A rental firm places serving robots in restaurants by the month. It needs one that carries dishes from the kitchen to the tables on three levels. Seated guests take plates from either side, and staff want to see what stands on the lower levels. Chairs knock the robots, and they are wiped wet, moved by van and passed on to the next tenant. A fitter with hand tools must reach the electronics without cutting any bond, and change the battery with the robot standing.

The robot finds its way by the firm's reflective ceiling labels. It charges on the firm's 48 V docks, whose two contacts stand 48 mm apart and press upward 58 mm above the floor. The maker is a small sheet-metal and machine builder. It can't pay for injection moulds over 250 mm, and its one milling machine is nearly booked out.

| Need | Target or limit |
|---|---|
| Output | 400 a year |
| Cost, built | €4,000 |
| Load | 10 kg on each level |
| Plates | 280 mm across, 180 mm foot, 140 mm clear height |
| Height of the levels | 500 to 1,050 mm |
| Overall height | 1,350 mm at most |
| Turning on the spot | within a 600 mm circle |
| Empty mass | 60 kg at most |
| Speed | 1 m/s; stops from top speed within 0.7 m |
| Floors | ramps 1 in 12; sills 8 mm, bevelled 1 in 3 |
| Tilt, fully loaded | 10° without tipping |
| Shift | 12 h at a mean 54 W |
| Hand resting on top | 100 N |
| Spill on the lowest level | 0.5 litre; electronics stay dry |
| Emergency stop | IEC 60204-1, category 1 |
| Touch at ankle height | stops it from 0.1 m/s |

**Design reasoning**

**What plates and aisles fix**

Three loads of 10 kg on a 54 kg robot make 84 kg, or 824 N. I put the levels at 558, 732 and 951 mm. The tightest clear height is then 161 mm, under the ledges of the middle level. The trays have 334 mm between their front and rear ledges. With the empty centre of mass at about 330 mm and each load 100 mm above its level, the loaded centre lies about 515 mm up. That height governs tipping and braking, so battery and motors go low, in a steel base.

**Drive wheels under the middle**

Two driven wheels and free castors turn the robot on the spot. With the axle 150 mm behind the middle, the front would sweep a radius of about 412 mm, an 825 mm circle. With the axle in the middle, the farthest points are the bumper's ribs and the corners of the face, about 263 mm out, which gives 526 mm. The price is a castor pair at each end, and six wheels don't all stand on an uneven floor.

A rigid axle fails at the first sill. The castors touch 155 mm ahead of the axle and 182 mm behind it, so 8 mm under the front pair lifts the axle by 8 × 182 / 337 = 4.3 mm, and the tyres leave the floor. Each wheel therefore slides 10 mm up or down on two hard-chromed 12 mm rods. Two soft springs per wheel, about 1.5 N/mm each and squeezed by 41 mm, press it down with about 120 N. With its own weight each tyre bears about 165 N. Stiffer springs would take the castors' share of an empty robot.

Soft springs let a tall body lean, so an anti-roll bar joins the two brackets. It turns freely when both wheels rise together, and twists when the body rolls.

**Torque, grip and stopping**

On a 1 in 12 ramp the weight pulls back with 68 N, rolling takes about 17 N, and starting at 0.5 m/s² takes 42 N. That is 127 N × 0.086 m / 2 = 5.5 N m per wheel. A 6.5 inch hub motor gives 7 N m rated and 18 N m peak without a gearbox. It needs a friction of 127 / 330 = 0.38, so grip is the limit, not torque.

The wheel stands 50 mm outboard of its rods. That moment, 165 N × 50 mm over bush centres 43 mm apart and shared by two rods, loads each ball bush at rest with 96 N of its 410 N. With one wheel fully up and the other fully down, the anti-roll bar raises that to an estimated 350 N. The 16 mm axle is clamped by its flats into a milled bracket.

A stop moves load off the rear castors. Loaded, they carry about 494 × 155 / 337 = 227 N, less 17 N because the trays sit slightly ahead of the axle, and each m/s² takes off 84 × 515 / 337 = 128 N. They would lift at about 1.6 m/s², also with only the top tray loaded, so the driver keeps stops to 1.3 m/s². From 1.2 m/s that takes 554 mm plus the reaction.

**An arch, not a mast**

Guests reach in from both sides, so the sides stay open. A single rear mast would carry the two upper trays 195 mm out, a standing moment of 2 × 98 × 0.195 = 38 N m at its foot, and its trays would hide the floor ahead from a camera on it. Two legs joined over the top carry each tray at both ends, 49 N a side.

Each leg has two 20 mm square aluminium uprights on laser-cut steel yokes. Two 3 mm steel bows and a short beam close the top. A 100 N hand there bends each bow with at most 4.5 N m, about 30 MPa. The front leg takes the face and a camera tipped toward the floor. The rear leg takes a stop button at 938 mm, and the screen leans on the crown above it. A second stop button serves people in front of the robot. At the same height its head would reach 271 mm, past the bumper's 263 mm, and take the first knock. It therefore sits at 615 mm, where the front leg draws in, and reaches 256 mm. The ceiling camera looks out of the very top, where no plate hides the labels.

The tray panes are clear 6 mm acrylic, so that staff see the dishes below. Glass would weigh twice as much and could splinter into food.

**Covers without large moulds**

The skirt is 496 mm across and the cone nearly as wide, far over the 250 mm mould limit. Skirt, cone, light ring, arch shells, crown, floor panel and dish are vacuum formed over low-cost tools, then trimmed on a router. This asks for tapered walls and no undercuts. One tool serves both halves of the skirt. Injection moulding is kept for small pieces with sharp detail: screen bezel, eye pod, discs, wheel caps, reflectors and camera pane.

Steel plate and sheet are laser cut and, where needed, bent. The frame's bars are sawn and drilled in jigs, so the milling machine makes little more than the motor brackets and a few small blocks. The funnel behind the service flap is printed.

**Spills and the hatch**

The lowest level is also the way in. Its dish is the lid of a 232 mm hatch, whose edge stands 13 mm above the floor panel. A spill runs off the open sides before it climbs that edge. Sealing screws hold the dish, under a silicone pad.

**Seeing and stopping**

A lidar looks out 245 mm above the floor, through a bay in the light ring. Depth cameras and ultrasonic sensors cover what it misses, and slow the robot to 0.1 m/s near an obstacle. From there the bumper takes over. Its switch acts within 1.5 mm and braking takes 0.1² / (2 × 1.3) = 3.8 mm, which leaves 2.7 mm of the 8 mm travel, or 27 ms, for the electronics. A wall also meets the front stop button, once the bumper has yielded by 262.5 − 256.2 = 6.3 mm. That leaves 1.0 mm, or 10 ms. With slower electronics the wall presses the button's head by up to 1.7 mm, and whether that trips it must be tested.

Each stop button has two contacts, in series with those of the other button. One orders the braking ramp. The other drops the drive contactor, which a capacitor holds in for 1.5 s. The ramp lasts 0.92 s, so power goes only after the robot stands.

**Supply and leads**

A shift needs 54 W × 12 h = 648 Wh. A 48 V, 15 Ah pack would hold 720 Wh, and fall short once it has lost a tenth of its capacity. The pack therefore has 20 Ah, or 960 Wh. Its 52 cells, 21 mm across and 70 mm tall, stand six by nine in a case of 150 × 220 × 84 mm. One loom climbs the front leg to the eyes, the face camera and the front stop button, the other the rear leg to screen, ceiling camera, rear stop button and tray sensors. All pass 24 mm grommets that their plugs fit through. The motor leads have slack for the suspension, and end in sealed plugs under the cover plate.

**Building and opening**

The base is built first: castors, posts, rods, brackets, then the cover plate pressed down on the springs, and the wheels from below. Pedestal, boards and cone follow. The arch is built aside and set on whole.

For service, four screws free the dish, six the arch and four the cone, and the boards lie open. But the arch's leads plug in under the cone, with no slack drawn, so they need connectors above the deck, in reach through the hatch. Six screws free the rear skirt and two the battery stop, and the pack slides out with the robot standing.

**Check**

- Output: not shown. 400 robots need 800 milled motor brackets a year; whether the milling machine has those hours must be worked out, or the brackets bought in.
- Cost: not costed, and to be priced against €4,000 before release. Formed covers, laser-cut steel, sawn bars and gearless hub motors serve it.
- Load: met by sum; a tray pane sags about 3 mm under 10 kg. In its middle they give 98 N × 328 mm / 4 / (343 × 6² / 6 mm³) = 3.9 MPa, under the 5 MPa that acrylic bears for years.
- Plates: met, with 334 mm between the ledges, a 252 mm pad on the lowest level and 161 mm clear height.
- Level heights: met, 558 to 951 mm. Overall height: met, 1,200 mm.
- Turning: met, 526 mm, which leaves the larger base 37 mm to grow all round. Mass: met, about 54.5 kg; base, brakes and the pack that they need may add 5.5 kg at most, and their mass is still to be worked out.
- Speed: met, 1.2 m/s. Stopping: 554 mm plus reaction, for which 146 mm or 0.12 s is left, to be tested.
- Ramps: met on torque, but a floor with friction below 0.38 defeats a start at 0.5 m/s², and one below 0.26 (85 / 330) any climb. Grip on damp ramps must be measured, and the start made gentler if it is below 0.38, or grippier tyres fitted if it is below 0.26.
- Sills: to be tested. I estimate 116 N for a bevelled 10 mm sill from rest, against 179 N of grip on a dry floor. A square edge over about 4 mm stalls the robot, and a damp floor calls for a run-up.
- Tilt: missed nose down, where the rear castors lift at about 9.3° (1.6 / 9.81), and nose up after backing, where the front pair lifts at about 9.9° (1.71 / 9.81), so the castors must stand farther out, on a larger base; how far has to be worked out. Sideways 11.0° with centred loads and the castors swung inward (100 mm against 515 mm), to be tested. Loads 26 mm off centre use up that margin, so the base must widen too.
- Shift: met, also once the pack has lost a fifth of its capacity (960 Wh × 0.8 = 768 Wh, against 648 Wh). Two holding brakes, kept open at some 10 W each, would ask for as much as 23 Ah (888 Wh / 0.8 / 48 V); whether the battery box holds such a pack must be checked.
- Hand on top: met in the frame, with about 30 MPa in the bows, whose steel yields at 235 MPa; the cover itself is to be tested.
- Spill: to be tested.
- Chair knocks, wet wiping and van rides: not shown. Covers and seams must be tested for the first two; the van calls for holding brakes and a lashing point.
- Emergency stop: the circuit follows category 1, with one button at the front and one at the rear, to be tested. On a ramp the robot creeps once power has gone, until it has the brakes asked for below.
- Touch: met by sum at the front from 0.1 m/s, to be tested; missed in reverse, since the rear has no bumper. The wheel driver keeps reverse to 0.1 m/s, but the rear skirt needs a pressure-sensitive edge. That must yield by more than the 3.8 mm of braking after it acts; its depth, and the room that the firm's docks leave for it behind their contacts, have to be worked out. Above 0.1 m/s, people depend on the sensors, so a failed one must stop the robot; whether that takes a safety-rated lidar, its price, and its room must be worked out, since such a lidar is about 80 mm tall and this one 41 mm.
- Ceiling labels, dock contacts (48 mm apart, 58 mm up), see-through levels and the battery change: met. Opening without cut bonds: missed for the boards in the base, until the arch's leads have their connectors; missed for the face, the ceiling camera and the stop buttons' contacts, which lie behind the sealed lining, and for tray sensors and ultrasonic sensors, which are themselves glued in, as are the light ring and the LED strip under it. The lining needs a clamped rubber seal, those sensors clips, and ring and strip screws. The tray sensors must unclip from the tray side, with their windows sealed, or they catch on the uprights when the liner slides out.

Two weak points remain. Soft springs let the empty robot sway, by an estimated 10 mm at the top tray under a 40 N side push, and a forward push of about 33 N at hand height lifts its rear castors. Castors 20 mm farther out raise that only to about 37 N (33 N × 175 / 155), so whether such a push can tip it over must be tested. And there is no holding brake, so a robot without power creeps on a slope and must be parked on the level. Each drive wheel needs a spring-applied brake of at least 2.9 N m (68 N × 0.086 m / 2) with a hand release. The model that follows lacks every change asked for here, and all of them must come before its release.

design.py (build123d, millimetres) builds the pieces and their assembly, and ends with product, the parts list, where each made piece names the folder of its shop programs. Its other words: bodies: what moves as one, the first standing still; joins: how the copies of a body hold; joints: a tree, each at 0 in the pose drawn; holds_by: the pair that keeps a setting, or hand, or load; loose: taken away before the rest moves; stops: copies that meet at the end of a range; followers: pushed along until they touch; rolls: how it runs on the floor; springs: their two ends; cables: drawn only; order: each copy with the way it comes from, and how far; show: about six seconds of the product at work; along: threaded on before the wire is fixed; carries: the load of its use; yearly: how many are made in a year; spec: the ratings, loads, sizes and flows of such a product; drives: what moves each axis; tools: tool points with their payload. Part 1 of 4:

FILE: design.py
"""Three-level restaurant delivery robot: two sprung hub wheels, four castors, a cone and an open arch. It faces -Y."""

from functools import cache
from math import atan2, cos, degrees, hypot, radians, sin, tan

from build123d import *


WALL = 2.5  # formed and moulded covers
SEAM = 0.15  # half of the gap between two shells
BOTTOM_T, THICK, SHEET, MEDIUM, THIN, GUARD_T = 6, 5, 4, 3, 2, 1  # steel plate and sheet
BEND_R = {THICK: 6, SHEET: 4, MEDIUM: 3, THIN: 2, GUARD_T: 1}
CLEAR = {2: 2.4, 3: 3.4, 4: 4.5, 5: 5.5, 6: 6.6, 10: 11}  # clearance holes, ISO 273 medium
SUNK = {3: 6.72, 4: 8.96, 6: 13.44}  # heads of ISO 10642
PITCH = {2: 0.4, 3: 0.5, 4: 0.7, 5: 0.8, 6: 1, 8: 1.25, 10: 1.5, 16: 1, 19: 1}

# Skirt, bumper and light ring
SKIRT_LOW, SKIRT_TOP = 67.5, 228
SKIRT_R_LOW, SKIRT_R_TOP, SKIRT_ROUND = 241, 248, 9
FLAT_X_LOW, FLAT_X_TOP = 214, 244  # flats over the drive wheels
SKIRT_HOLE_R, SKIRT_SCREW_R, SKIRT_SCREW_ANGLES = 210, 219, (23, 58, 122, 157, -23, -58, -122, -157)
CAP_D, CAP_Z, CAP_H = 136, 146, 5
STRAP, STRAP_Z, STRAP_SCREW_Y = (80, 14), 213, 30  # ties the skirt's halves together above each wheel cap
BUMPER_R, BUMPER_T, BUMPER_LOW, BUMPER_TOP, BUMPER_ANGLE = 246, 3, 97, 186, 66
BUMPER_TRAVEL, BUMPER_OUT, BUMPER_GAP = 8, 4, 2  # the ribs lead the face by more than the travel
CUTTER_D, CUTTER_R, CUTTER_ANGLE = 100, 277, 59.5  # the opening behind the bumper has bevelled ends
BUMPER_OPENING = (BUMPER_LOW - BUMPER_GAP, BUMPER_TOP + BUMPER_GAP)
RIB_ZS, RIB_R, RIB_H, RIB_ANGLE = (114, 173), 9.5, 12.5, 61
REFLECTOR_ANGLES, REFLECTOR_L, REFLECTOR_H, REFLECTOR_T, REFLECTOR_Z = (41, -41, 139, -139), 84, 16, 2, 85
SONAR_ANGLES, SONAR_Z, SONAR_SPREAD, SONAR_D = (0, 38, -38), 210, 2.9, 14
RING_R, RING_TOP, RING_WALL, RING_FLANGE_R, RING_DRAFT = 236.5, 260, 2, 244.5, 4  # the cone goes over it with 2 to spare all round
BAY_Y, BAY_Z, BAY_ROUND, BAY_DRAFT = -170, 235, 3, 10  # in front the ring steps back, and the lidar looks out under the cone over 186 degrees
RING_FLANGE_X, RING_FILLET = FLAT_X_TOP - 3.5, 2.5

# Cone: a spherical foot, a straight flank (radius and height at both ends) and a hollow neck
CONE_FOOT, FLANK_LOW, FLANK_TOP, NECK_R, NECK_Z = 256, (223, 319), (176, 434), 166, 480
CONE_HOLE_R, CONE_SCREW_R, CONE_ROUND = 138, 149, 5
CONE_LEAN = degrees(atan2(FLANK_LOW[0] - FLANK_TOP[0], FLANK_TOP[1] - FLANK_LOW[1]))
DISC_D, DISC_Z, DISC_ANGLES, DISC_T = 96, 387, (73, -73), 2
FLAP, FLAP_Z = (88, 84, 34), 358  # width, height and corner radius
FLAP_HOLE, FLAP_TIGHT = 78, 0.4
FLAP_TAB, FLAP_TAB_Y, FLAP_PEG, FLAP_PEG_Y = (24, 3, 12), -34, (4, 9), -24  # a tab to pinch, and a peg inside for the lanyard
WELL_MOUTH, WELL_THROAT, WELL_WALL, WELL_DEEP = 81, 60, 5, 20.5
GASKET, GASKET_SQUEEZED = (74, 56, 5), 3.5
CONE_WINDOWS, CONE_WINDOW_Z, CONE_WINDOW_H = [(-46, 52), (0, 28), (46, 52)], 459, 24  # centre and width

# Arch. A row: height (crown: angle), half width, reach from the middle, edge radius, angles at which the edge starts and ends
SEAM_Z = 1058  # the legs and the crown are formed apart
FRONT_ROWS = [(480.5, 168, 168, 150, 40, 52), (495, 174, 180, 110, 38, 53), (510, 177, 190, 60, 35, 55), (523, 169, 197, 36, 32, 60),
              (536, 154, 203, 24, 29, 68), (552, 143, 210, 18, 26, 76), (580, 135, 219, 13, 22, 82), (625, 132, 230, 11, 18, 85),
              (700, 131, 240, 10, 16, 86), (790, 131, 245, 10, 16, 86), (900, 131, 245, 10, 16, 86), (985, 131, 241, 10, 16, 86), (SEAM_Z, 130, 232, 10, 16, 86)]
REAR_ROWS = [(480.5, 168, 167, 150, 40, 52), (495, 174, 172, 110, 37, 53), (510, 177, 176, 60, 33, 54), (523, 169, 179, 36, 29, 57),
             (536, 154, 181, 24, 25, 65), (552, 143, 184, 18, 22, 73), (580, 133, 188, 13, 18, 82), (625, 130, 192, 11, 16, 85),
             (700, 129, 197, 10, 16, 86), (790, 129, 199, 10, 16, 86), (900, 129, 199, 10, 16, 86), (985, 129, 195, 10, 16, 86), (SEAM_Z, 129, 185, 10, 16, 86)]
CROWN_ROWS = [(0, *FRONT_ROWS[-1][1:]), (15, 129, 220, 10, 15, 86), (30, 128, 203, 10, 13, 86), (45, 127, 179, 10, 11, 86), (60, 126, 158, 10, 9, 86),
              (75, 125, 146, 10, 9, 86), (90, 125, 142, 10, 9, 86), (105, 125, 145, 10, 9, 86), (120, 125.5, 154, 10, 10, 86), (135, 126, 165, 10, 12, 86),
              (150, 127, 174, 10, 14, 86), (165, 128, 180, 10, 15, 86), (180, *REAR_ROWS[-1][1:])]
SIDE_DRAFT = 2.7
HEIGHT = SEAM_Z + CROWN_ROWS[6][2]

# Opening through the arch: corners (y, z, radius) of the liner's visible face
LINER_FRONT, LINER_REAR, LINER_TOP, LINER_T, LINER_W = -206, 160, 1168, 2, 237
FLOOR_Z, FLOOR_FRONT, FLOOR_REAR, FLOOR_TOP, FLOOR_W, LINER_KNEE = 540, -170, 148, 568, 304, 680
OPENING = [(FLOOR_FRONT, FLOOR_Z, 30), (LINER_FRONT, LINER_KNEE, 250), (LINER_FRONT, LINER_TOP, 165), (LINER_REAR, LINER_TOP, 150),
           (LINER_REAR, LINER_KNEE, 250), (FLOOR_REAR, FLOOR_Z, 28)]
DISH_D, DISH_Z, DISH_DEPTH, DISH_T, DISH_Y, PAD_D, PAD_T = 280, 556, 6, 3, -12, 252, 2  # its rim flares at 45 degrees
UNDER_DISH = DISH_Z - DISH_T
HATCH_D, COAMING_D, COAMING_DRAFT, COAMING_ROUND = 232, 252, 10, 4
LINER_SCREW_X, LINER_SCREW_ANGLE = 103, 5  # two screws high in the rear liner, so far round its corner
STRIP_ZS, STRIP_L, SHORT_STRIP_L, STRIP_H, STRIP_T = (585, 748, 968), 154, 132, 11, 1.5  # windows of the tray sensors
TRAY_SENSOR = (56, 6.6, 10)
WEDGE_T, WEDGE_ANGLE, WEDGE_RIM, WEDGE_PLAY = 2.4, 9, 3, 2  # tips the lowest sensor down: its beam runs 24, 15 and 6 above the pad's near edge, middle and far edge

# Trays
TRAY_ZS, RAIL_D, PANE_T = (730, 949), 10, 6
TRAY_Y = (LINER_FRONT + LINER_REAR) / 2
LEDGE_L, LEDGE_T, LEDGE_H, LEDGE_LIP, LIP_DROP = 174, 16, 22, 18, 4.5
RAIL_SPAN = LINER_REAR - LINER_FRONT - LEDGE_T
RAIL_END_X, RAIL_CORNER_X, RAIL_CORNER_R, RAIL_BOW_R, RAIL_LEAN = 35, 118, 45, 270, 30
PANE_GAP, PANE_SCREW_X, PANE_SCREW_IN = 3, 70, 11

# Face and screen
EYE_Y, EYE_Z, EYE_W, EYE_H, EYE_R, EYE_PITCH, EYE_SIZE, EYE_T = -254, 1060, 130, 54, 17, 54, 36, 1
EYE_FILTER = (100, 42, 2)
POD_FACE, POD_ROOT, POD_DEEP = (71, 32, -32, 21, 21), (89, 48, -145, 18, 86), 50  # half width, top, bottom, upper and lower radius
DEPTH_Y, DEPTH_Z, DEPTH_XS, DEPTH_D = -247.3, 1013, (-28, 0, 28), 10
DEPTH_TILT, DEPTH_BACK, FACE_CAMERA = 35, 30, (84, 13, 24)  # it looks down, and sees the floor from 370 ahead
SCREEN_Y, SCREEN_Z, SCREEN_TILT, SCREEN_W, SCREEN_H = 177, 1134, 27, 186, 112
BEZEL_FACE, BEZEL_ROOT, BEZEL_DEEP = (108, 67, -69, 20, 14), (112, 82, -88, 30, 12), 70
SCREEN_EARS, SCREEN_EAR_Z, SCREEN_EAR_T = (199, 70), -9, 0.6
BEZEL_SCREW_X, BEZEL_SCREW_DEEP = 40, 9
CLEAT_L, CLEAT_FACE, CLEAT_PILOT = 96, 10, 2.4
SKY_D = 46
STOP_Y, STOP_Z, STOP_LEAN, STOP_HOLE = 198, 938, 2.8, 16.2  # a stop button stands free on the rear leg, at hand height
FRONT_STOP_Y, FRONT_STOP_Z, FRONT_STOP_LEAN, FRONT_STOP_GAP = -228, 615, -12, 0.2  # another where the front leg draws in: its head stays behind the bumper's front, until that has yielded by 6.3
FACE_CUT = (120, 1003, 1093, 14)  # behind the eye pod: width, from, to, corner radius
SCREEN_CUT = (64, 146, 24)  # for the screen's lead: width, y, length

# Chassis
BOTTOM_Z, BOTTOM_R, BOTTOM_X = 70, 230, 205
SPEAKER_PLACES, SPEAKER_FLANGE = [(30, 105), (-30, 105)], 0.8  # they sound downward
GRILLE_W, GRILLE_T, GRILLE_DOME = 54, 0.6, (51.4, 4.5)
COVER_Z, COVER_R, COVER_X = 222, 243, 239
BASE_Z, COVER_TOP = BOTTOM_Z + BOTTOM_T, COVER_Z + SHEET
POST_D, POSTS = 16, [(x, y) for y in (-110, 110) for x in (165, -165)]
CASTORS = [(x, y) for y in (-177, 160) for x in (122, -122)]  # the front pair trails inward, and so stands at the rim
GROMMET_HOLE, GROMMET_BORE, GROMMET_COLLAR = 30, 24, 8  # every plug passes the bore; the collar stands above the cone's neck
PACK_WAY, FRONT_WAY_Y = (106, 172), -123  # the pack's leads come down beside its way out, which passes their grommet at 15
GROMMETS = [PACK_WAY, (0, FRONT_WAY_Y)]
MOTOR_SOCKETS, MOTOR_SOCKET_D, MOTOR_SOCKET_FLANGE, MOTOR_SOCKET_L = [(122, 112), (-122, 112)], 19, 2, 14  # in the cover plate, mouth down
MOTOR_PLUG_D, MOTOR_PLUG_L, MOTOR_PLUG_THREAD, MOTOR_PLUG_IN = 21, 45, 16, 8

# Drive and suspension
TRACK, TYRE_D, TYRE_W, RIM_D = 356, 172, 45, 140
AXLE_Z, AXLE_D, AXLE_FLATS = TYRE_D / 2, 16, 13
SPRUNG, ROD_D, ROD_X, ROD_Y = 10, 12, 128, 52
SEAT_T, SEAT_X, SEAT_SCREWS = 8, (58, 144), [(94, 46), (94, -46)]
BUFFER_T, BUFFER_D, BUFFER_BORE = 3, 18, ROD_D - 0.5
LEAD_WAY_X = 72  # seat and bottom plate are open from here out, for clamp and motor lead
BRACKET_X, BRACKET_W, BRACKET_H, CLAMP_W, CLAMP_T = (108, 150), 132, 84, 48, 10
BRACKET_Z = BASE_Z + SEAT_T + BUFFER_T + SPRUNG
CLAMP_SCREWS = [(x, y) for x in (118, 140) for y in (-16, 16)]
BUSH_D, BUSH_L, BUSH_FLOOR, BUSH_SPACER, ROD_WAY = 21, 30, 3, (20, 17, 13), 13  # two ball bushes lie in each bore, between its floor and the sleeve's spigot
BUSH_ZS = [BRACKET_Z + BUSH_FLOOR + k * (BUSH_L + BUSH_SPACER[2]) for k in (0, 1)]
# The springs, 1.5 N/mm each, press each wheel with 121 N; with its own weight the tyre bears 165 N, and 200 N of the empty weight stay on the castors.
# At the worst loading all castors stay down to 1.6 m/s2 in a stop and 1.3 in a turn; empty, a push of 33 N forward at hand height lifts the rear pair.
# The wheel driver keeps starts and turns to 1 m/s2 and stops to 1.3, from 1.2 m/s at most, and backs at no more than 0.1 m/s; on a slope, of up to 5 degrees, it keeps to 0.5 m/s and 0.5 m/s2.
# Sills are taken head-on at 0.3 m/s. Loaded and from rest, one of 10 mm bevelled 1 in 3 asks 116 N of the tyres, which grip there with 179 N at a
# friction of 0.6; a square edge of 4 mm asks 184 N of 198.
SPRING_D, SPRING_WIRE, SPRING_COILS, SPRING_FREE, SPRING_SEAT = 26, 2, 8, 79, 3
SPRING_Z = BRACKET_Z + BRACKET_H + SPRING_SEAT
SPRING_FITTED = COVER_Z - SPRING_Z
SLEEVE_D, SLEEVE_BORE, SLEEVE_FLANGE, SLEEVE_SPIGOT = 20.5, 12.3, 28, 7.5
SPIGOT_D = BUSH_D + 0.09
SLEEVE_L = SPRING_SEAT + SPRING_FITTED - BUFFER_T - SPRUNG
# The anti-roll bar turns freely while both wheels rise together, and twists when the body leans, with 1400 N m/rad. Its arms reach past the axle,
# so that it is soft enough to leave both tyres their grip where the floor is higher on one side.
ROLL_BAR_D, ROLL_BAR_Y, ROLL_BAR_Z, ROLL_ARM_X, ROLL_BEND_R, ROLL_LINK_Y, ROLL_TIP = 7.94, -88, 110, 84, 16, 25, 12  # 5/16 inch rod, which slides in the rod ends
ROLL_BLOCK_X, ROLL_BLOCK, ROLL_CAP_H, ROLL_SLOT, ROLL_SCREW_PITCH = 60, (12, 35), 14, 8.2, 22
ROLL_CAP_Z = ROLL_BAR_Z - ROLL_SLOT / 2
GUARD_XS, GUARD_Y, GUARD_LOW, GUARD_TOP = (BRACKET_X[1] + 2, 204), TYRE_D / 2 + 7, BASE_Z + 4, TYRE_D + SPRUNG + 8  # outside of the wheel guard
GUARD_SLOT, GUARD_FOOT, GUARD_SCREW_X = 22, (24, 17), 190

# Bumper guides
PIN_X, PIN_Z, PIN_D, PIN_L = 92, sum(RIB_ZS) / 2, 8, 50  # midway between the ribs, and guided over 31
PIN_SLOT = (PIN_D + 1.6, PIN_D + 0.15)
LUG_Y, LUG_W, LUG_H, INSERT_D, INSERT_L = -204, 36, 44, 7, 12
WEB_W, WEB_T, WEB_ANGLE = 15, 8, 63
GUIDE_W, GUIDE_TOP, GUIDE_POCKET, GUIDE_THREAD = 26, 157, 9, 26
FLAG_D, FLAG_T, FLAG_FLOOR, FLAG_SCREW_L = 42, 9, 2, 12  # its floor lies between the pin's head and the guide
GUIDE_Y, GUIDE_REAR = LUG_Y + BUMPER_TRAVEL, LUG_Y + PIN_L - FLAG_FLOOR
GUIDE_L = GUIDE_REAR - GUIDE_Y
GUIDE_SCREWS = (GUIDE_Y + 8, GUIDE_REAR - 8)
# At rest a flag on each pin holds its switch 0.7 past the click. A hit lets it go within 1.5, and a broken lead reads as a hit.
SWITCH_Y, SWITCH_HELD = GUIDE_REAR - 8.5, 9.8
RETURN_D, RETURN_WIRE, RETURN_COILS, RETURN_FREE = 12, 1, 4, 21

# Battery, lidar and dock contacts
BATTERY, BATTERY_Y, BATTERY_PLAY, BOX_Z, BOX_FLANGE, BOX_LIP = (150, 220, 84), 55, 0.3, 133, 20, 20  # 3 stay free above the pack
BOX_X = BATTERY[0] / 2 + BATTERY_PLAY + THIN
BOX_SCREWS = [(x, BATTERY_Y + y) for x in (-89, 89) for y in (-80, 45)]
PACK_REAR = BATTERY_Y + BATTERY[1] / 2
BATTERY_PAD, BATTERY_PAD_Z, PAD_SQUEEZED = (80, 16, 6), BOX_Z + 16, 4  # on the stop, so that the pack lies loose once that is off
STOP_PLATE, STOP_PLATE_Z, STOP_SCREW_Z, STOP_PITCH = (100, 46), BOX_Z + 5, BOX_Z - 10, 70
PACK_SOCKET, PACK_SOCKET_AT, PACK_PLUG, PLUG_IN = (40, 20, 24), (45, 51), (28, 8.2, 15.6), 8  # XT60, mouth toward +X, at the pack's rear
POLE_PITCH, CORE_D, PLUG_TIGHT = 7.2, 4, 0.04
LIDAR_Y, LIDAR_D, LIDAR_H, LIDAR_BEAM, LIDAR_PITCH, LIDAR_HOLE = -183, 76, 41, 31, 40, 80
STANDOFF = 8
LIDAR_Z = COVER_Z - STANDOFF
STAND, STAND_PITCHES = (108, 54), (94, 36)
DOCK_Y, DOCK, CONTACT, CONTACT_X, DOCK_SCREW_X = 160, (116, 30, 10), (30, 22, 2), 24, 50

# Pedestal and electronics
DECK_Z, DECK_R, DECK_WAYS = NECK_Z - WALL - SHEET, 158, [(0, -70), (0, 55)]
PEDESTAL_X, PEDESTAL_W, PEDESTAL_FLANGE = 96, 192, 24
FOOT_SCREW_YS, WALL_SCREW_X, DRIVER_HOLE = (-60, 0, 60), 111, 8
WALL_SCREWS, WALL_THREADS = ([(WALL_SCREW_X, y) for y in ys] for ys in ((-82, 0, 82), (-60, -20, 20, 60)))  # in the lower and the upper flange
PEDESTAL_SCREWS, DECK_SCREWS = ([(s * x, y) for s in (-1, 1) for x, y in points] for points in (WALL_SCREWS, WALL_THREADS))
SHELF_Z, SHELF_PLAY, SHELF_SLOT, SHELF_SCREW_X, SHELF_SCREW_Y = 322, 2, 6.4, 87, 70  # it clears each wall by 2, and its slots take up 1.5 each way
SHELF_SCREWS = [(s * SHELF_SCREW_X, t * SHELF_SCREW_Y) for s in (1, -1) for t in (1, -1)]
SHELF_RAIL, SHELF_RAIL_L, SHELF_RAIL_Z, SHELF_RAIL_SCREW_Z, STUD_WAY = 16, 160, SHELF_Z - MEDIUM, 310, 7  # angle 16 x 16 x 3
FAN, FAN_T, FAN_PITCH, FILTER_T, VENT_Z = 60, 15, 50, 2, 266
FAN_AT, AIR_OUTLETS = (-176, 40), [(176, 40), (105, -135)]
CONTACTOR, CONTACTOR_AT, CONTACTOR_PITCH, TERMINAL_X, TERMINAL_H, UNIT_FOOT = (40, 30, 42), (-42, 182), 54, 9, 3, 4
EYE_STANDOFF, BOARD_T = 8, 1.6
# centre, size and screw pitches of each unit
DRIVER = ((0, -45), (150, 97, 31), (140, 60))
CONVERTER = ((0, 65), (94, 74, 32), (84, 50))
COMPUTER = ((-6, -44), (146, 96, 35), (136, 70))
POWER_BOARD = ((-37, 52), (112, 76, BOARD_T), (102, 66))
CONTROL_BOARD = ((57, 52), (72, 76, BOARD_T), (62, 66))
EYE_BOARD, EYE_SCREWS = (112, 52), (102, 42)
PANEL_W, PANEL_SUNK, PANEL_BELOW, PANEL_FLANGE, PANEL_SCREW_X = 80, WELL_DEEP + GASKET_SQUEEZED, 39, 26, 14
PANEL_HOLES = [(-15, 0, 19), (15, 0, 16)]  # power button, charging socket

# Upper frame
BAR, UPRIGHT_X, UPRIGHT_ZS = 20, 45, (675, 1010)
UPRIGHT_YS = (LINER_FRONT - LINER_T - BAR / 2, LINER_REAR + LINER_T + BAR / 2)
FRAME_X = UPRIGHT_X + BAR / 2
YOKE_ZS, BEAM_ZS, BOW_ZS, FACE_SCREW_Z = (688, 712), (790, 900), (968, 996), 982
YOKE_FOOT, YOKE_STEM, YOKE_SCREW_X = 38, 96, 27
FLOOR_BEAM_YS, FLOOR_BEAM_Z, DISH_SCREW_X, YOKE_HUMP, YOKE_LAND = (-30, 30), UNDER_DISH - BAR / 2, 30, 150, 264
YOKE_XS = (FRAME_X, -FRAME_X - THICK)
BOW_W, CROWN_BEAM, CROWN_BEAM_Z, CROWN_SCREW_Y = 20, (2 * FRAME_X, 50, 8), 1173.6, 16
BOSS_D, BOSS_X, CROWN_BOSS_L, CROWN_BOSS_SLOPE = 18, 40, 14.6, 3.3
WING_ZS, WING_X, WING_T, WING_R, WING_RISE, WING_PLAY = (778, 912), 105, 12, 400, 14.2, 0.2
WING_INSERT_D, WING_INSERT_L = 5, 6
SHOE_RS, SHOE_T, SHOE_BEVEL, SHOE_ANGLE, SHOE_ANGLES = (140, 162.9), 4, 30, 14, (65, 115, 245, 295)  # feet of the shells, bevelled to their flare
SHOE_HOLE, SHOE_LEAD_IN = 9, 0.6  # over the head of an ISO 4762 M5
LAP, LAP_X, LAP_OVER, LAP_TURN, LAP_SEATS = (20, 28, 2), 80, 8, 11.5, ((221, 9.7), (174.3, 10.2))  # tabs under the crown; reach and lean in front and behind
STUB_D, STUB_L, STUB_SLOPE, STUB_TURN, STUB_PILOT = 10, 12.3, 15.2, 14, 2.2
CAMERA_BRACKET_W, CAMERA_BRACKET_TOP, CAMERA_BRACKET_PITCH, CAMERA_BRACKET_Z, CAMERA_WINDOW_ZS = 76, 1051, 60, 1045, (1014, 1037)
FACE_PLATE_Y, FACE_PLATE_ZS = UPRIGHT_YS[0] - BAR / 2, (972, 1088)
SKY_PITCH, DEPTH_PITCH, CONE_CAMERA, CONE_CAMERA_Y, CONE_CAMERA_PITCH = 44, 40, (150, 30, 27), -123, 70

# Stem castor, as sold
CASTOR_D = 50  # wheel diameter
CASTOR_W = 18  # tread width
CASTOR_H = 70  # height from the floor to the head's top
CASTOR_OFF = 22  # axle's distance from the swivel axis
CASTOR_HEAD = 36  # swivel head diameter
CASTOR_CUP = 4  # height of the head's fixed cup
CASTOR_T = 2  # sheet thickness of the fork
CASTOR_KING = 12  # diameter of the king pin
CASTOR_STEM = 10  # stem diameter, 0 for a bolt hole
CASTOR_STEML = 15  # stem length above the head, 0 for a bolt hole
CASTOR_PITCH = 1.5  # thread pitch, 0 for a plain stem or a bolt hole
CASTOR_HOLE = 0  # bolt hole through the head, 0 for a stem
CASTOR_HUB = 22  # room between the fork's legs, the hub's length
CASTOR_AXLE = 6  # axle diameter
CASTOR_BRAKE = 0  # 1 with a brake pedal, 0 without
CASTOR_REACH = 47.0  # farthest reach behind the swivel axis: the wheel or the pedal

# Lever microswitch, as sold
MICRO_HX = -8.6  # lever's hinge along x
MICRO_HY = 7.6  # lever's hinge above the mounting holes
MICRO_REACH = 16  # lever's length from its hinge
MICRO_LIFT = 12.5  # lever's slope at rest
MICRO_WIDE = 3.6  # lever width
MICRO_ROLLER = 0  # roller diameter, 0 for a plain lever
MICRO_RISE = 0  # roller's axis above the lever
MICRO_L = 19.8  # case length
MICRO_H = 10.2  # case height
MICRO_T = 6.4  # case thickness
MICRO_BELOW = 2.9  # mounting holes above the case's foot
MICRO_PITCH = 9.5  # between the mounting holes
MICRO_HOLE = 2.35  # mounting hole
MICRO_PX = -2.5  # plunger from the middle, along x
MICRO_PD = 2  # plunger diameter
MICRO_TX = [-8, 0.8, 8]  # terminals along x
MICRO_TERM_W = 3.2  # terminal width
MICRO_TERM_L = 6.4  # terminal length
MICRO_TERM_T = 0.5  # terminal thickness
MICRO_EYE = 1.6  # hole in the terminal, 0 for none

# Shoulder screw ISO 7379, as sold
SHOULDER_D = 8  # shoulder diameter, h8
SHOULDER_L = PIN_L  # shoulder length, +0.25 / 0
SHOULDER_M = 6  # thread, major diameter
SHOULDER_PITCH = 1  # thread pitch
SHOULDER_B = 11  # thread length below the shoulder, neck included
SHOULDER_NECK = 4.58  # neck diameter between thread and shoulder
SHOULDER_NECKW = 2.6  # neck length, without thread
SHOULDER_RELIEF = 2  # grinding relief under the head, where the shoulder doesn't guide
SHOULDER_HEAD = 13  # head diameter
SHOULDER_K = 5.5  # head height
SHOULDER_HEX = 4  # hexagon socket, across flats
SHOULDER_SOCKET = 3.3  # socket depth
FLAG_BORE, FLAG_CUP, FLAG_SCREW_Z = SHOULDER_D + 0.2, SHOULDER_HEAD + 0.2, FLAG_FLOOR + SHOULDER_K / 2

# Rod end M8, as sold
ROD_END_D = 8  # bore in the ball, H7
ROD_END_TH = 8  # thread
ROD_END_B = 12  # ball width
ROD_END_C = 9  # eye width
ROD_END_HEAD = 24  # eye diameter
ROD_END_BALL = 15.88  # ball diameter
ROD_END_H = 42  # ball's centre to the end of the stud
ROD_END_TL = 25  # thread length
ROD_END_SEAT = ROLL_ARM_X + ROD_END_H - BRACKET_X[0] + 3  # depth of its thread in the bracket

# Stop button, as sold
ESTOP_D = 16  # threaded body in the hole
ESTOP_COLLAR = 20  # collar diameter
ESTOP_COLLAR_H = 5  # collar height
ESTOP_HEAD = 30  # mushroom head diameter
ESTOP_HEAD_H = 14  # head height
ESTOP_RISE = 27  # head's top above the panel, without a key
ESTOP_TRAVEL = 4  # travel to the latch
ESTOP_KEY_D = 0  # lock barrel in the head, 0 for twist release
ESTOP_PANEL = 2
ESTOP_MAX_PANEL = 3.5  # thickest panel
ESTOP_NUT = 20  # fixing ring diameter
ESTOP_NUT_H = 4  # fixing ring height
ESTOP_DEEP = 28  # depth behind the panel's front, without solder tabs
ESTOP_BLOCK_W = 8.8  # width of one contact block
ESTOP_BLOCK_L = 17.8  # length of the contact blocks
ESTOP_BLOCKS = 2  # contact blocks side by side
ESTOP_SCREW = 0  # head of a terminal screw, turned from behind (0: solder tabs)
ESTOP_TERM_W = 2.8  # solder tab's width (0: screw terminals)
ESTOP_TERM_T = 0.5  # solder tab's thickness
ESTOP_TERM_L = 6  # solder tab's length

# Loudspeaker, as sold
SPEAKER_W = 52  # frame's width, both ways
SPEAKER_DEEP = 32  # depth behind the flange
SPEAKER_CUT = 48  # cut-out
SPEAKER_PITCH = 42  # between the screw holes, both ways
SPEAKER_HOLE = 3.4  # screw hole
SPEAKER_TRAY = 18  # basket depth
SPEAKER_MAG = 40  # magnet diameter
SPEAKER_MAG_T = 8  # magnet thickness
SPEAKER_MAG_ID = 20  # magnet's hole
SPEAKER_PLATE = 3  # thickness of each steel plate at the magnet

UP, DOWN = (Align.CENTER, Align.CENTER, Align.MIN), (Align.CENTER, Align.CENTER, Align.MAX)


# ---------------------------------------------------------------- Helpers
def polar(radius, angle):
    """A point in plan; the angle runs from the front toward +X."""
    return radius * sin(radians(angle)), -radius * cos(radians(angle))


def facing(radius, angle, z, rise=0.0):
    """A plane that looks outward at that place, raised by an angle; its Y points up."""
    return Plane((*polar(radius, angle), z), x_dir=(*polar(1, angle + 90), 0), z_dir=(*polar(cos(radians(rise)), angle), sin(radians(rise))))


def rounded_outline(corners):
    """A face from corners (x, y, radius)."""
    with BuildSketch(mode=Mode.PRIVATE) as outline:
        with BuildLine():
            Polyline([c[:2] for c in corners], close=True)
        make_face()
        for x, y, radius in corners:
            if radius:
                fillet(outline.vertices().sort_by_distance((x, y, 0))[0], radius)
    return outline.sketch_local


def blended(rows, steps=3):
    """More rows between the given ones, on curves that never overshoot them."""
    rates = [[b - a for a, b in zip(p, q)] for p, q in zip(rows, rows[1:])]
    spans = [r[0] for r in rates]
    rates = [[v / r[0] for v in r] for r in rates]
    slopes = [[2 * p * q / (p + q) if p * q > 0 else 0 for p, q in zip(a, b)] for a, b in zip(rates, rates[1:])]
    slopes = [[2 * r - s for r, s in zip(rates[0], slopes[0])], *slopes, [2 * r - s for r, s in zip(rates[-1], slopes[-1])]]
    return [[(1 + 2 * t) * (1 - t) ** 2 * a + t * (1 - t) ** 2 * h * p + t * t * (3 - 2 * t) * b + t * t * (t - 1) * h * q
             for a, b, p, q in zip(rows[k], rows[k + 1], slopes[k], slopes[k + 1])]
            for k, h in enumerate(spans) for t in (i / steps for i in range(steps))] + [rows[-1]]


def arch_section(width, reach, edge, start, end, stop):
    """Ends and middles (across, outward, direction) of five tangent arcs: side, edge, face, edge, side. The sides end at stop from the middle."""
    a, b, c = radians(start), radians(end), radians(90 - SIDE_DRAFT)
    across, deep = width - edge * (sin(b) - sin(a)), reach - edge * (cos(a) - cos(b))
    both = sin(a) * (cos(b) - cos(c)) - (1 - cos(a)) * (sin(c) - sin(b))
    face = (across * (cos(b) - cos(c)) - deep * (sin(c) - sin(b))) / both
    side = (deep * sin(a) - across * (1 - cos(a))) / both
    c -= stop / side
    half = [(0, reach, 0)]
    for radius, turn in ((face, a), (edge, (a + b) / 2), (edge, b), (side, (b + c) / 2), (side, c)):
        x, out, last = half[-1]
        half.append((x + radius * (sin(turn) - sin(last)), out + radius * (cos(turn) - cos(last)), turn))
    return [(-x, out, -turn) for x, out, turn in half[:0:-1]] + half


@cache
def arch_body(which, wall=0.0):
    """The front leg, the rear leg or the crown as a solid; with a wall, the room inside, which runs past the open ends."""
    grid = []
    for at, *sizes in blended({"front": FRONT_ROWS, "rear": REAR_ROWS, "crown": CROWN_ROWS}[which]):
        swing = radians({"front": 0, "rear": 180, "crown": at}[which])
        origin, out = Vector(0, 0, SEAM_Z if which == "crown" else at), Vector(0, -cos(swing), sin(swing))
        stop = (30 if which == "crown" else -1) - (2.5 if wall else 0)
        grid.append([(origin + Vector(x, 0, 0) + out * d, Vector(cos(t), 0, 0) - out * sin(t)) for x, d, t in arch_section(*sizes, stop)])
    sections = []
    for k, row in enumerate(grid):
        before, after, points = grid[max(k - 1, 0)], grid[min(k + 1, len(grid) - 1)], []
        for (point, across), (p, _), (q, _) in zip(row, before, after):
            along = (q - p).normalized()
            inner = point - across.cross(along).normalized() * (-wall if which == "rear" else wall)
            if wall and k in (0, len(grid) - 1):
                past = -4 if which == "crown" else 1 if k else -1
                inner += along * ((point.Z + past - inner.Z) / along.Z)
            points.append(inner)
        arcs = [Edge.make_three_point_arc(*points[i:i + 3]) for i in range(0, 10, 2)]
        sections.append(Wire([*arcs, Edge.make_line(points[-1], points[0])]))
    return Solid.make_loft(sections)


def opening_outline(grow=0.0):
    """The side view of the opening, grown by so much."""
    outline = rounded_outline(OPENING).face()
    return Face(outline.outer_wire().offset_2d(grow)) if grow else outline


@cache
def opening(grow=0.0):
    with BuildPart(mode=Mode.PRIVATE) as prism:
        extrude(Plane.YZ * opening_outline(grow), amount=200, both=True)
    return prism.part


def grid(x_pitch, y_pitch, centre=(0, 0)):
    return [(centre[0] + a * x_pitch / 2, centre[1] + b * y_pitch / 2) for a in (-1, 1) for b in (-1, 1)]


def pair(pitch):
    return [(-pitch / 2, 0), (pitch / 2, 0)]


def bent_section(points, thickness, radii=None):
    """The section of a bent sheet that lies to the left of the line through the points; radii are those of that line."""
    points = [Vector(*p) for p in points]
    ways = [(b - a).normalized() for a, b in zip(points, points[1:])]
    near, far = [], []
    for k, (point, a, b) in enumerate(zip(points, [ways[0], *ways], [*ways, ways[-1]])):
        turn = 0 if k in (0, len(ways)) else 1 if a.cross(b).Z > 0 else -1
        radius = turn and (radii[k - 1] if radii else BEND_R[thickness] + thickness * (turn > 0))
        other = point + Vector(0, 0, 1).cross(a + b) * (thickness / (1 + a.dot(b)))
        near.append((point.X, point.Y, radius))
        far.append((other.X, other.Y, radius - turn * thickness))
    return rounded_outline(near + far[::-1])


def holes(plane, points, diameter, depth):
    """Cylinders to subtract: they start in the plane and run against its normal."""
    return [Solid.make_cylinder(diameter / 2, depth, Plane(plane.from_local_coords(p), z_dir=-plane.z_dir)) for p in points]


def level(z):
    return Plane.XY.offset(z)


def on_cone(angle, z):
    """The plane that touches the cone's straight flank."""
    return facing(FLANK_LOW[0] - (z - FLANK_LOW[1]) * tan(radians(CONE_LEAN)), angle, z, CONE_LEAN)


def on_skirt(angle, z, low=SKIRT_R_LOW, top=SKIRT_R_TOP):
    slope = (top - low) / (SKIRT_TOP - SKIRT_LOW)
    return facing(low + slope * (z - SKIRT_LOW), angle, z, -degrees(atan2(slope, 1)))


def on_liner(z):
    """The plane of the rear liner's visible face."""
    lean = atan2(LINER_REAR - FLOOR_REAR, LINER_KNEE - FLOOR_Z) * (z < LINER_KNEE)
    return facing(-LINER_REAR + (LINER_KNEE - z) * tan(lean), 0, z, degrees(lean))


EYE_PLANE = facing(-EYE_Y, 0, EYE_Z)
SCREEN_PLANE = facing(SCREEN_Y, 180, SCREEN_Z, SCREEN_TILT)
LENS_PLANE = facing(-DEPTH_Y, 0, DEPTH_Z, -DEPTH_TILT)
CAMERA_SEAT = LENS_PLANE.offset(-DEPTH_BACK)
STOP_PLANE = facing(STOP_Y, 180, STOP_Z, STOP_LEAN)
FRONT_STOP_PLANE = facing(-FRONT_STOP_Y, 0, FRONT_STOP_Z, FRONT_STOP_LEAN)
FLAP_PLANE = on_cone(180, FLAP_Z)
PANEL_PLANE = FLAP_PLANE.offset(-PANEL_SUNK)
PANEL_TOP_Y = PANEL_PLANE.origin.Y - (DECK_Z - PANEL_PLANE.origin.Z) * tan(radians(CONE_LEAN))
PANEL_SCREWS = [(x, PANEL_TOP_Y - 17) for x in (-PANEL_SCREW_X, PANEL_SCREW_X)]
SONAR_PLANES = [facing(SKIRT_R_TOP, a + s * SONAR_SPREAD, SONAR_Z) for a in SONAR_ANGLES for s in (-1, 1)]
SKIRT_SCREWS = [polar(SKIRT_SCREW_R, a) for a in SKIRT_SCREW_ANGLES]
CONE_SCREWS = [polar(CONE_SCREW_R, a) for a in SHOE_ANGLES]
STAND_SCREWS = grid(*STAND_PITCHES, (0, LIDAR_Y))
SPEAKER_SCREWS = [p for at in SPEAKER_PLACES for p in grid(SPEAKER_PITCH, SPEAKER_PITCH, at)]
RODS = [(ROD_X, ROD_Y), (ROD_X, -ROD_Y), (-ROD_X, -ROD_Y), (-ROD_X, ROD_Y)]
YOKE_SCREWS = [(x + YOKE_SCREW_X, y) for x in YOKE_XS for y in FOOT_SCREW_YS]
DOCK_SCREWS = [(x, DOCK_Y) for x in (-DOCK_SCREW_X, DOCK_SCREW_X)]
GUIDE_HOLES = [(x, y) for x in (PIN_X, -PIN_X) for y in GUIDE_SCREWS]
SEAT_HOLES = [(s * x, y) for s in (1, -1) for x, y in SEAT_SCREWS]
CONE_CAMERA_SCREWS = [(s * CONE_CAMERA_PITCH / 2, CONE_CAMERA_Y) for s in (-1, 1)]
UNIT_SCREWS = {unit: grid(*unit[2], unit[0]) for unit in (DRIVER, CONVERTER, COMPUTER, POWER_BOARD, CONTROL_BOARD)}
POWER_UNIT_SCREWS = UNIT_SCREWS[DRIVER] + UNIT_SCREWS[CONVERTER] + [(CONTACTOR_AT[0] + s * CONTACTOR_PITCH / 2, CONTACTOR_AT[1]) for s in (-1, 1)]
ROLL_BLOCKS = [(s * ROLL_BLOCK_X, ROLL_BAR_Y) for s in (1, -1)]
ROLL_BLOCK_HOLES = [(0, s * ROLL_SCREW_PITCH / 2) for s in (1, -1)]
ROLL_SCREWS = [(x, y + v) for x, y in ROLL_BLOCKS for _, v in ROLL_BLOCK_HOLES]
GUARD_SCREWS = [(s * GUARD_SCREW_X, t * (GUARD_Y + 10)) for s in (1, -1) for t in (1, -1)]
DISH_SCREWS = [(x, y) for y in FLOOR_BEAM_YS for x, _ in pair(2 * DISH_SCREW_X)]
FAN_SCREWS = grid(FAN_PITCH, FAN_PITCH, FAN_AT)
CAMERA_BRACKET_SCREWS = [(x, CAMERA_BRACKET_Z - EYE_Z) for x, _ in pair(CAMERA_BRACKET_PITCH)]
BOX_LIP_PLANE = facing(BATTERY[1] / 2 + PAD_SQUEEZED, 180, STOP_SCREW_Z)
COVER_THREADS = BOX_SCREWS + PEDESTAL_SCREWS + POWER_UNIT_SCREWS + FAN_SCREWS


# ---------------------------------------------------------------- Arch
def face_cut_outline():
    width, low, top, radius = FACE_CUT
    return rounded_outline([(-width / 2, low, radius), (width / 2, low, radius), (width / 2, top, radius), (-width / 2, top, radius)]).face()


def leg_shell(which, side):
    with BuildPart() as shell:
        add(arch_body(which))
        add(arch_body(which, WALL), mode=Mode.SUBTRACT)
        add(opening(LINER_T + SEAM), mode=Mode.SUBTRACT)
        split(bisect_by=Plane((0, side * SEAM, 0), z_dir=(0, side, 0)))
        if which == "front":
            extrude(Plane.XZ * face_cut_outline(), amount=300, dir=(0, -1, 0), mode=Mode.SUBTRACT)
        add(holes((FRONT_STOP_PLANE if which == "front" else STOP_PLANE).offset(1), [(0, 0)], STOP_HOLE, 2 * WALL), mode=Mode.SUBTRACT)
    return shell.part


def make_front_shell():
    return leg_shell("front", -1)


def make_rear_shell():
    return leg_shell("rear", 1)


def make_crown():
    with BuildPart() as crown:
        add(arch_body("crown"))
        add(arch_body("crown", WALL), mode=Mode.SUBTRACT)
        add(opening(LINER_T + SEAM), mode=Mode.SUBTRACT)
        split(bisect_by=level(SEAM_Z + 2 * SEAM))
        extrude(Plane.XZ * face_cut_outline(), amount=300, dir=(0, -1, 0), mode=Mode.SUBTRACT)
        with BuildSketch(level(SEAM_Z)):
            Circle(SKY_D / 2)
            with Locations((0, SCREEN_CUT[1])):
                SlotOverall(SCREEN_CUT[0], SCREEN_CUT[2])
        extrude(amount=200, mode=Mode.SUBTRACT)
    return crown.part


def insert_hole(plane, diameter, length):
    """A drilled seat for a melted-in insert, to subtract."""
    return [*holes(plane, [(0, 0)], diameter, length + 2), Solid.make_cone(0, diameter / 2, 0.3 * diameter, plane.offset(-length - 2 - 0.3 * diameter))]


def make_shell_boss():
    inner, notch, back = UPRIGHT_X - BAR / 2, FRAME_X + WING_PLAY, BAR - WING_PLAY
    with BuildPart() as boss:
        with BuildSketch():
            Polygon((inner, -BAR), (WING_X, -BAR), (WING_X, back), (notch, back), (notch, 0), (inner, 0), align=None)
            with Locations((0, WING_R - WING_RISE)):
                Circle(WING_R, mode=Mode.INTERSECT)
        extrude(amount=WING_T / 2, both=True)
        add(insert_hole(Plane((UPRIGHT_X, 0, 0), z_dir=(0, 1, 0)), WING_INSERT_D, WING_INSERT_L), mode=Mode.SUBTRACT)
    return boss.part


def foot_blank():
    with BuildPart(mode=Mode.PRIVATE) as blank:
        add(band(SHOE_RS[0], SHOE_RS[1] + SHOE_T, 0, SHOE_T, SHOE_ANGLE))
        add(holes(level(SHOE_T), [polar(CONE_SCREW_R, 0)], SHOE_HOLE, SHOE_T), mode=Mode.SUBTRACT)
    return blank.part


def make_shell_foot():  # bonded in a shell's lower rim with a fillet of adhesive; it drops over a cone screw's head, and lifts off with the arch
    with BuildPart() as foot:
        add(foot_blank())
        Cone(SHOE_RS[1], SHOE_RS[1] + SHOE_T * tan(radians(SHOE_BEVEL)), SHOE_T, align=UP, mode=Mode.INTERSECT)
        with Locations(polar(CONE_SCREW_R, 0)):
            Cone(SHOE_HOLE / 2 + SHOE_LEAD_IN, SHOE_HOLE / 2, SHOE_LEAD_IN, align=UP, mode=Mode.SUBTRACT)
    return foot.part


def make_seam_tab():  # bonded in a leg's top edge; the crown's rim laps over it
    return rounded_block(LAP)


def make_liner_boss():  # its end follows the rear shell
    with BuildPart() as boss:
        Cylinder(STUB_D / 2, 2 * STUB_L, align=UP)
        split(bisect_by=level(STUB_L).rotated((0, STUB_SLOPE, 0)), keep=Keep.BOTTOM)
        Hole(STUB_PILOT / 2)
    return boss.part


def make_crown_boss():  # its end follows the crown's camber
    with BuildPart() as boss:
        Cylinder(BOSS_D / 2, 2 * CROWN_BOSS_L, align=UP)
        split(bisect_by=level(CROWN_BOSS_L).rotated((0, CROWN_BOSS_SLOPE, 0)), keep=Keep.BOTTOM)
        Hole(2)
    return boss.part


def liner_screw_planes():
    """On the liner's visible face in its upper rear corner, looking into the shell."""
    y, z, radius = OPENING[3]
    at = facing(y - radius, 180, z - radius, LINER_SCREW_ANGLE).offset(radius)
    return [at.shift_origin(at.from_local_coords(p)) for p in pair(2 * LINER_SCREW_X)]


def bent_liner():  # bent from a strip, and so parted from the floor
    def end(corner, knee):
        z = FLOOR_TOP + 0.8
        return corner[0] + (knee[0] - corner[0]) * (z - corner[1]) / (knee[1] - corner[1]), z

    line = [end(*OPENING[:2]), *(c[:2] for c in OPENING[1:-1]), end(*OPENING[:-3:-1])]
    section = bent_section(line, LINER_T, [c[2] for c in OPENING[1:-1]])
    with BuildPart() as liner:
        extrude(Plane.YZ * section, amount=LINER_W / 2, both=True)
        for z, play in zip(STRIP_ZS, (WEDGE_PLAY, 0.6, 0.6)):  # the lowest sensor stands askew
            with BuildSketch(on_liner(z)):
                RectangleRounded(TRAY_SENSOR[0] + 1, TRAY_SENSOR[1] + play, 0.5)
            extrude(amount=2 * LINER_T, both=True, mode=Mode.SUBTRACT)
        add(holes(Plane.XZ.offset(250), [(s * UPRIGHT_X, z) for s in (-1, 1) for z in TRAY_ZS], CLEAR[6], 500), mode=Mode.SUBTRACT)
    return liner.part


def make_liner():
    with BuildPart() as liner:
        add(bent_liner())
        add([hole for at in liner_screw_planes() for hole in holes(at.offset(2 * LINER_T), [(0, 0)], CLEAR[3], 3 * LINER_T)], mode=Mode.SUBTRACT)
    return liner.part


def floor_outline():
    """The floor in plan: it swells to both sides with the arch's foot."""
    x, front, rear = LINER_W / 2, FLOOR_FRONT + 8, FLOOR_REAR - 2
    with BuildSketch(mode=Mode.PRIVATE) as outline:
        with BuildLine():
            for s in (1, -1):
                ThreePointArc((s * x, front), (s * FLOOR_W / 2, 0), (s * x, rear))
            for y, past in ((front, -30), (rear, 30)):
                Polyline((x, y), (x, y + past), (-x, y + past), (-x, y))
        make_face()
        fillet(outline.vertices().filter_by_position(Axis.Y, front - 1, rear + 1), 10)
    return outline.sketch_local.face()


def floor_room(grow=0.0):
    """The opening less the coaming round the hatch, grown by so much."""
    r, top, low = COAMING_D / 2 - grow * tan(radians(45 - COAMING_DRAFT / 2)), UNDER_DISH - grow, FLOOR_Z - 2 * LINER_T
    section = rounded_outline([(0, low, 0), (r + (top - low) * tan(radians(COAMING_DRAFT)), low, 0), (r, top, COAMING_ROUND - grow), (0, top, 0)])
    with BuildPart(mode=Mode.PRIVATE) as room:
        add(opening(grow))
        add(Pos(0, DISH_Y) * Solid.revolve((Plane.XZ * section).face(), 360, Axis.Z), mode=Mode.SUBTRACT)
        fillet(room.edges().filter_by(GeomType.CIRCLE).sort_by(SortBy.LENGTH)[-1], COAMING_ROUND - LINER_T + grow)
    return room.part


def make_floor_panel():
    with BuildPart() as floor:
        add(floor_room(LINER_T))
        add(floor_room(), mode=Mode.SUBTRACT)
        extrude(level(FLOOR_TOP) * floor_outline(), amount=60, dir=(0, 0, -1), mode=Mode.INTERSECT)
        add(holes(level(UNDER_DISH), [(0, DISH_Y)], HATCH_D, LINER_T), mode=Mode.SUBTRACT)
    return floor.part


def dish_body(wall=0.0, top=DISH_DEPTH):
    """The dish as a solid, with the face that carries at z = 0; with a wall, the room inside."""
    low, r = wall - DISH_T, (DISH_D + DISH_T) / 2 - DISH_DEPTH - hypot(wall, wall)
    section = rounded_outline([(0, low, 0), (r + low, low, 2 * DISH_T - wall), (r + top, top, 0), (0, top, 0)])
    return Solid.revolve((Plane.XZ * section).face(), 360, Axis.Z)


DISH_HOLES = [(x, y - DISH_Y) for x, y in DISH_SCREWS]


def make_floor_dish():  # four sealing screws under the pad hold it on the floor beams
    with BuildPart() as dish:
        add(dish_body())
        add(dish_body(DISH_T), mode=Mode.SUBTRACT)
        Cylinder(DISH_D / 2, 4 * DISH_DEPTH, mode=Mode.INTERSECT)
        with Locations(*DISH_HOLES):
            CounterSinkHole(CLEAR[3] / 2, SUNK[3] / 2, counter_sink_angle=90)
    return dish.part


def make_dish_pad():
    with BuildPart() as pad:
        Cylinder(PAD_D / 2, PAD_T, align=UP)
    return pad.part


def sensor_strip(length):
    with BuildPart() as strip:
        with BuildSketch():
            SlotOverall(length, STRIP_H)
        extrude(amount=STRIP_T)
    return strip.part


def make_sensor_strip():
    return sensor_strip(STRIP_L)


def make_short_sensor_strip():
    return sensor_strip(SHORT_STRIP_L)


WEDGE_FACE = level(WEDGE_T).rotated((WEDGE_ANGLE, 0, 0))


def make_sensor_wedge():  # between the liner and the lowest strip
    with BuildPart() as wedge:
        with BuildSketch():
            SlotOverall(SHORT_STRIP_L + 2 * WEDGE_RIM, STRIP_H + 2 * WEDGE_RIM)
            RectangleRounded(TRAY_SENSOR[0] + 1, TRAY_SENSOR[1] + WEDGE_PLAY, 0.5, mode=Mode.SUBTRACT)
        extrude(amount=2 * WEDGE_T)
        split(bisect_by=WEDGE_FACE, keep=Keep.BOTTOM)
    return wedge.part


# ---------------------------------------------------------------- Face and screen
def pod_body(face, root, deep, wall=0.0):
    """A raised surround that widens from its face at z = 0 down to its root; with a wall, the room inside."""
    sections = []
    for z in (wall, deep + wall):
        sizes = [a + (b - a) * z / deep for a, b in zip(face, root)]
        x, top, low = (v - wall * hypot(1, (b - a) / deep) * (1 if v > 0 else -1) for v, a, b in zip(sizes[:3], face, root))
        upper, lower = sizes[3] - wall, sizes[4] - wall
        sections.append(level(-z) * rounded_outline([(x, top, upper), (-x, top, upper), (-x, low, lower), (x, low, lower)]).face())
    with BuildPart(mode=Mode.PRIVATE) as pod:
        loft(sections, ruled=True)
        fillet(pod.faces().sort_by(Axis.Z)[-1].edges(), 4 - wall)
    return pod.part


def under_pod(plane, leg):
    """The arch's skin as a pod sees it."""
    return [plane.location.inverse() * arch_body(which) for which in (leg, "crown")]


def pod_moulding():
    with BuildPart() as pod:
        add(pod_body(POD_FACE, POD_ROOT, POD_DEEP))
        add(pod_body(POD_FACE, POD_ROOT, POD_DEEP, WALL), mode=Mode.SUBTRACT)
        for margin, depth in ((0.2, EYE_T), (-5, 2 * WALL)):  # the window's rebate and its opening
            with BuildSketch():
                RectangleRounded(EYE_W + 2 * margin, EYE_H + 2 * margin, EYE_R + margin)
            extrude(amount=depth, both=True, mode=Mode.SUBTRACT)
        for skin in under_pod(EYE_PLANE, "front"):
            add(skin, mode=Mode.SUBTRACT)
    return pod.part


LENS_HOLES, POD_LENS_PLANE = [(x, 0) for x in DEPTH_XS], Plane(EYE_PLANE.location.inverse() * LENS_PLANE.offset(8).location)


def make_eye_pod():
    with BuildPart() as pod:
        add(pod_moulding())
        add(holes(POD_LENS_PLANE, LENS_HOLES, DEPTH_D, 16), mode=Mode.SUBTRACT)
    return pod.part


def make_eye_window():
    with BuildPart() as window:
        with BuildSketch():
            RectangleRounded(EYE_W, EYE_H, EYE_R)
            with GridLocations(EYE_PITCH, 0, 2, 1):  # the dot fields shine through the filter that closes these
                RectangleRounded(EYE_SIZE, EYE_SIZE, 14, mode=Mode.SUBTRACT)
        extrude(amount=EYE_T)
    return window.part


def make_eye_filter():  # bonded all over behind the window
    return rounded_block(EYE_FILTER, 8)


def screw_boss(height):
    """A drafted boss for a 2.9 mm tapping screw, with its mouth at z = 0."""
    with BuildPart(mode=Mode.PRIVATE) as boss:
        Cone(3, 3.2, height, align=UP)
        Cone(1.2, 1.1, height - 0.5, align=UP, mode=Mode.SUBTRACT)
    return boss.part

def bezel_moulding():
    boss = screw_boss(-SCREEN_EAR_Z - 1)
    with BuildPart() as bezel:
        add(pod_body(BEZEL_FACE, BEZEL_ROOT, BEZEL_DEEP))
        add(pod_body(BEZEL_FACE, BEZEL_ROOT, BEZEL_DEEP, WALL), mode=Mode.SUBTRACT)
        with BuildSketch():
            RectangleRounded(SCREEN_W + 2.2, SCREEN_H + 2.2, 11.1)
        extrude(amount=-2 * WALL, mode=Mode.SUBTRACT)
        add([Pos(x, y, SCREEN_EAR_Z) * boss for x, y in grid(*SCREEN_EARS)])
        for skin in under_pod(SCREEN_PLANE, "rear"):
            add(skin, mode=Mode.SUBTRACT)
    return bezel.part


def bezel_wall(edge):
    """The outside of the bezel's upper (1) or lower (2) wall, level with its screws."""
    face, slope = BEZEL_FACE[edge], (BEZEL_ROOT[edge] - BEZEL_FACE[edge]) / BEZEL_DEEP
    return Plane((0, face + slope * BEZEL_SCREW_DEEP, -BEZEL_SCREW_DEEP), x_dir=(1, 0, 0), z_dir=(0, face / abs(face), abs(slope)))


CHIN, BEZEL_SCREWS = bezel_wall(2), pair(2 * BEZEL_SCREW_X)
BROW = bezel_wall(1)  # it has two screws as well


def make_screen_bezel():
    with BuildPart() as bezel:
        add(bezel_moulding())
        add([hole for wall in (CHIN, BROW) for hole in holes(wall.offset(1), BEZEL_SCREWS, CLEAR[3], 2 * WALL)], mode=Mode.SUBTRACT)
    return bezel.part


def cleat_blank(wall):
    """A rib that stands on the crown, between the screen and that wall of the bezel."""
    seat, side = wall.offset(-WALL), 1 if wall.origin.Y > 0 else -1
    low, top = sorted((seat.from_local_coords((0, s * CLEAT_FACE / 2)) for s in (-1, 1)), key=lambda point: point.Z)
    inner = side * (SCREEN_H / 2 + 1)
    with BuildPart(mode=Mode.PRIVATE) as blank:
        with BuildSketch(Plane.YZ):
            Polygon([(inner, top.Z), (top.Y, top.Z), (low.Y, low.Z), (low.Y - side * 8, -BEZEL_DEEP), (inner, -BEZEL_DEEP)][::-side], align=None)
        extrude(amount=CLEAT_L / 2, both=True)
        for skin in under_pod(SCREEN_PLANE, "rear"):
            add(skin, mode=Mode.SUBTRACT)
    return blank.part


def cleat(wall):  # bonded to the crown while screwed in the bezel
    with BuildPart() as drilled:
        add(cleat_blank(wall))
        add(holes(wall, BEZEL_SCREWS, CLEAT_PILOT, 2 * CLEAT_FACE), mode=Mode.SUBTRACT)
    return drilled.part


def make_chin_cleat():
    return cleat(CHIN)


def make_brow_cleat():
    return cleat(BROW)


# ---------------------------------------------------------------- Trays
def tray_corners():
    """Corners (x, y, radius) of a rail's centre line."""
    y = RAIL_SPAN / 2
    return [(RAIL_CORNER_X, -y, RAIL_CORNER_R), (RAIL_CORNER_X + y * tan(radians(RAIL_LEAN)), 0, RAIL_BOW_R), (RAIL_CORNER_X, y, RAIL_CORNER_R)]


def make_tray_rail():
    y = RAIL_SPAN / 2
    loop = rounded_outline([(RAIL_END_X, -y, 0), *tray_corners(), (RAIL_END_X, y, 0)])
    with BuildPart() as rail:
        with BuildSketch(Plane((RAIL_END_X, -y, 0), x_dir=(0, 0, 1), z_dir=(1, 0, 0))):
            Circle(RAIL_D / 2)
        sweep(path=Wire(loop.edges().sort_by(Axis.X)[1:]))
        add(holes(Plane.XZ.offset(RAIL_SPAN), [(UPRIGHT_X, 0)], CLEAR[4], 2 * RAIL_SPAN), mode=Mode.SUBTRACT)
    return rail.part


def ledge_section():
    t, h = LEDGE_T / 2, LEDGE_H / 2
    return [(t, -h), (t, h), (-t + 2, h), (-t, h - 2), (-t, -LIP_DROP), (-t - LEDGE_LIP, -LIP_DROP), (-t - LEDGE_LIP, -h)]


def make_tray_ledge():
    with BuildPart() as ledge:
        with BuildSketch(Plane.YZ):
            Polygon(ledge_section(), align=None)
            Circle(RAIL_D / 2 + 0.2, mode=Mode.SUBTRACT)
        extrude(amount=LEDGE_L / 2, both=True)
        add(holes(Plane.XZ.offset(LEDGE_T / 2), [(-UPRIGHT_X, 0), (UPRIGHT_X, 0)], CLEAR[4], LEDGE_T), mode=Mode.SUBTRACT)
        add(holes(Plane.XY, [(s * PANE_SCREW_X, -LEDGE_T / 2 - PANE_SCREW_IN) for s in (-1, 1)], 4, LEDGE_H), mode=Mode.SUBTRACT)
    return ledge.part


PANE_SCREWS = grid(2 * PANE_SCREW_X, RAIL_SPAN - LEDGE_T - 2 * PANE_SCREW_IN)


def make_tray_pane():
    rails = rounded_outline(tray_corners() + [(-x, -y, r) for x, y, r in tray_corners()]).wire()
    with BuildPart() as pane:
        with BuildSketch():
            add(Face(rails.offset_2d(-RAIL_D / 2 - 0.5)))
            Rectangle(500, RAIL_SPAN - LEDGE_T - 2 * PANE_GAP, mode=Mode.INTERSECT)
            with Locations(*PANE_SCREWS):
                Circle(CLEAR[5] / 2, mode=Mode.SUBTRACT)
        extrude(amount=PANE_T)
    return pane.part


# ---------------------------------------------------------------- Cone, ring, skirt and bumper
def cone_section(inset=0.0):
    """The outer part of the cone's section, smaller all round by inset; it runs on below its foot."""
    low, high, neck = FLANK_LOW, FLANK_TOP, (NECK_R, NECK_Z)
    equator = (low[0] / cos(radians(CONE_LEAN)), low[1] - low[0] * tan(radians(CONE_LEAN)))
    flank = (Vector(high) - Vector(low)).normalized()
    with BuildSketch(mode=Mode.PRIVATE) as section:
        with BuildLine():
            TangentArc(low, equator, tangent=-flank)
            Line(low, high)
            TangentArc(high, neck, tangent=flank)
            Polyline(neck, (0, NECK_Z), (0, equator[1]), equator)
        make_face()
        fillet(section.vertices().sort_by_distance((*neck, 0))[0], CONE_ROUND)
        if inset:
            offset(amount=-inset)
        split(bisect_by=Plane.YZ.offset(CONE_HOLE_R / 2))
    return section.sketch_local


@cache
def cone_body(inset=0.0):
    return Rot(0, 0, 45) * Solid.revolve((Plane.XZ * cone_section(inset)).face(), 360, Axis.Z)


def cone_windows():
    with BuildSketch(mode=Mode.PRIVATE) as windows:
        for x, width in CONE_WINDOWS:
            with Locations((x, CONE_WINDOW_Z)):
                RectangleRounded(width, CONE_WINDOW_H, 10 if x else 7)
    return Plane.XZ * windows.sketch_local
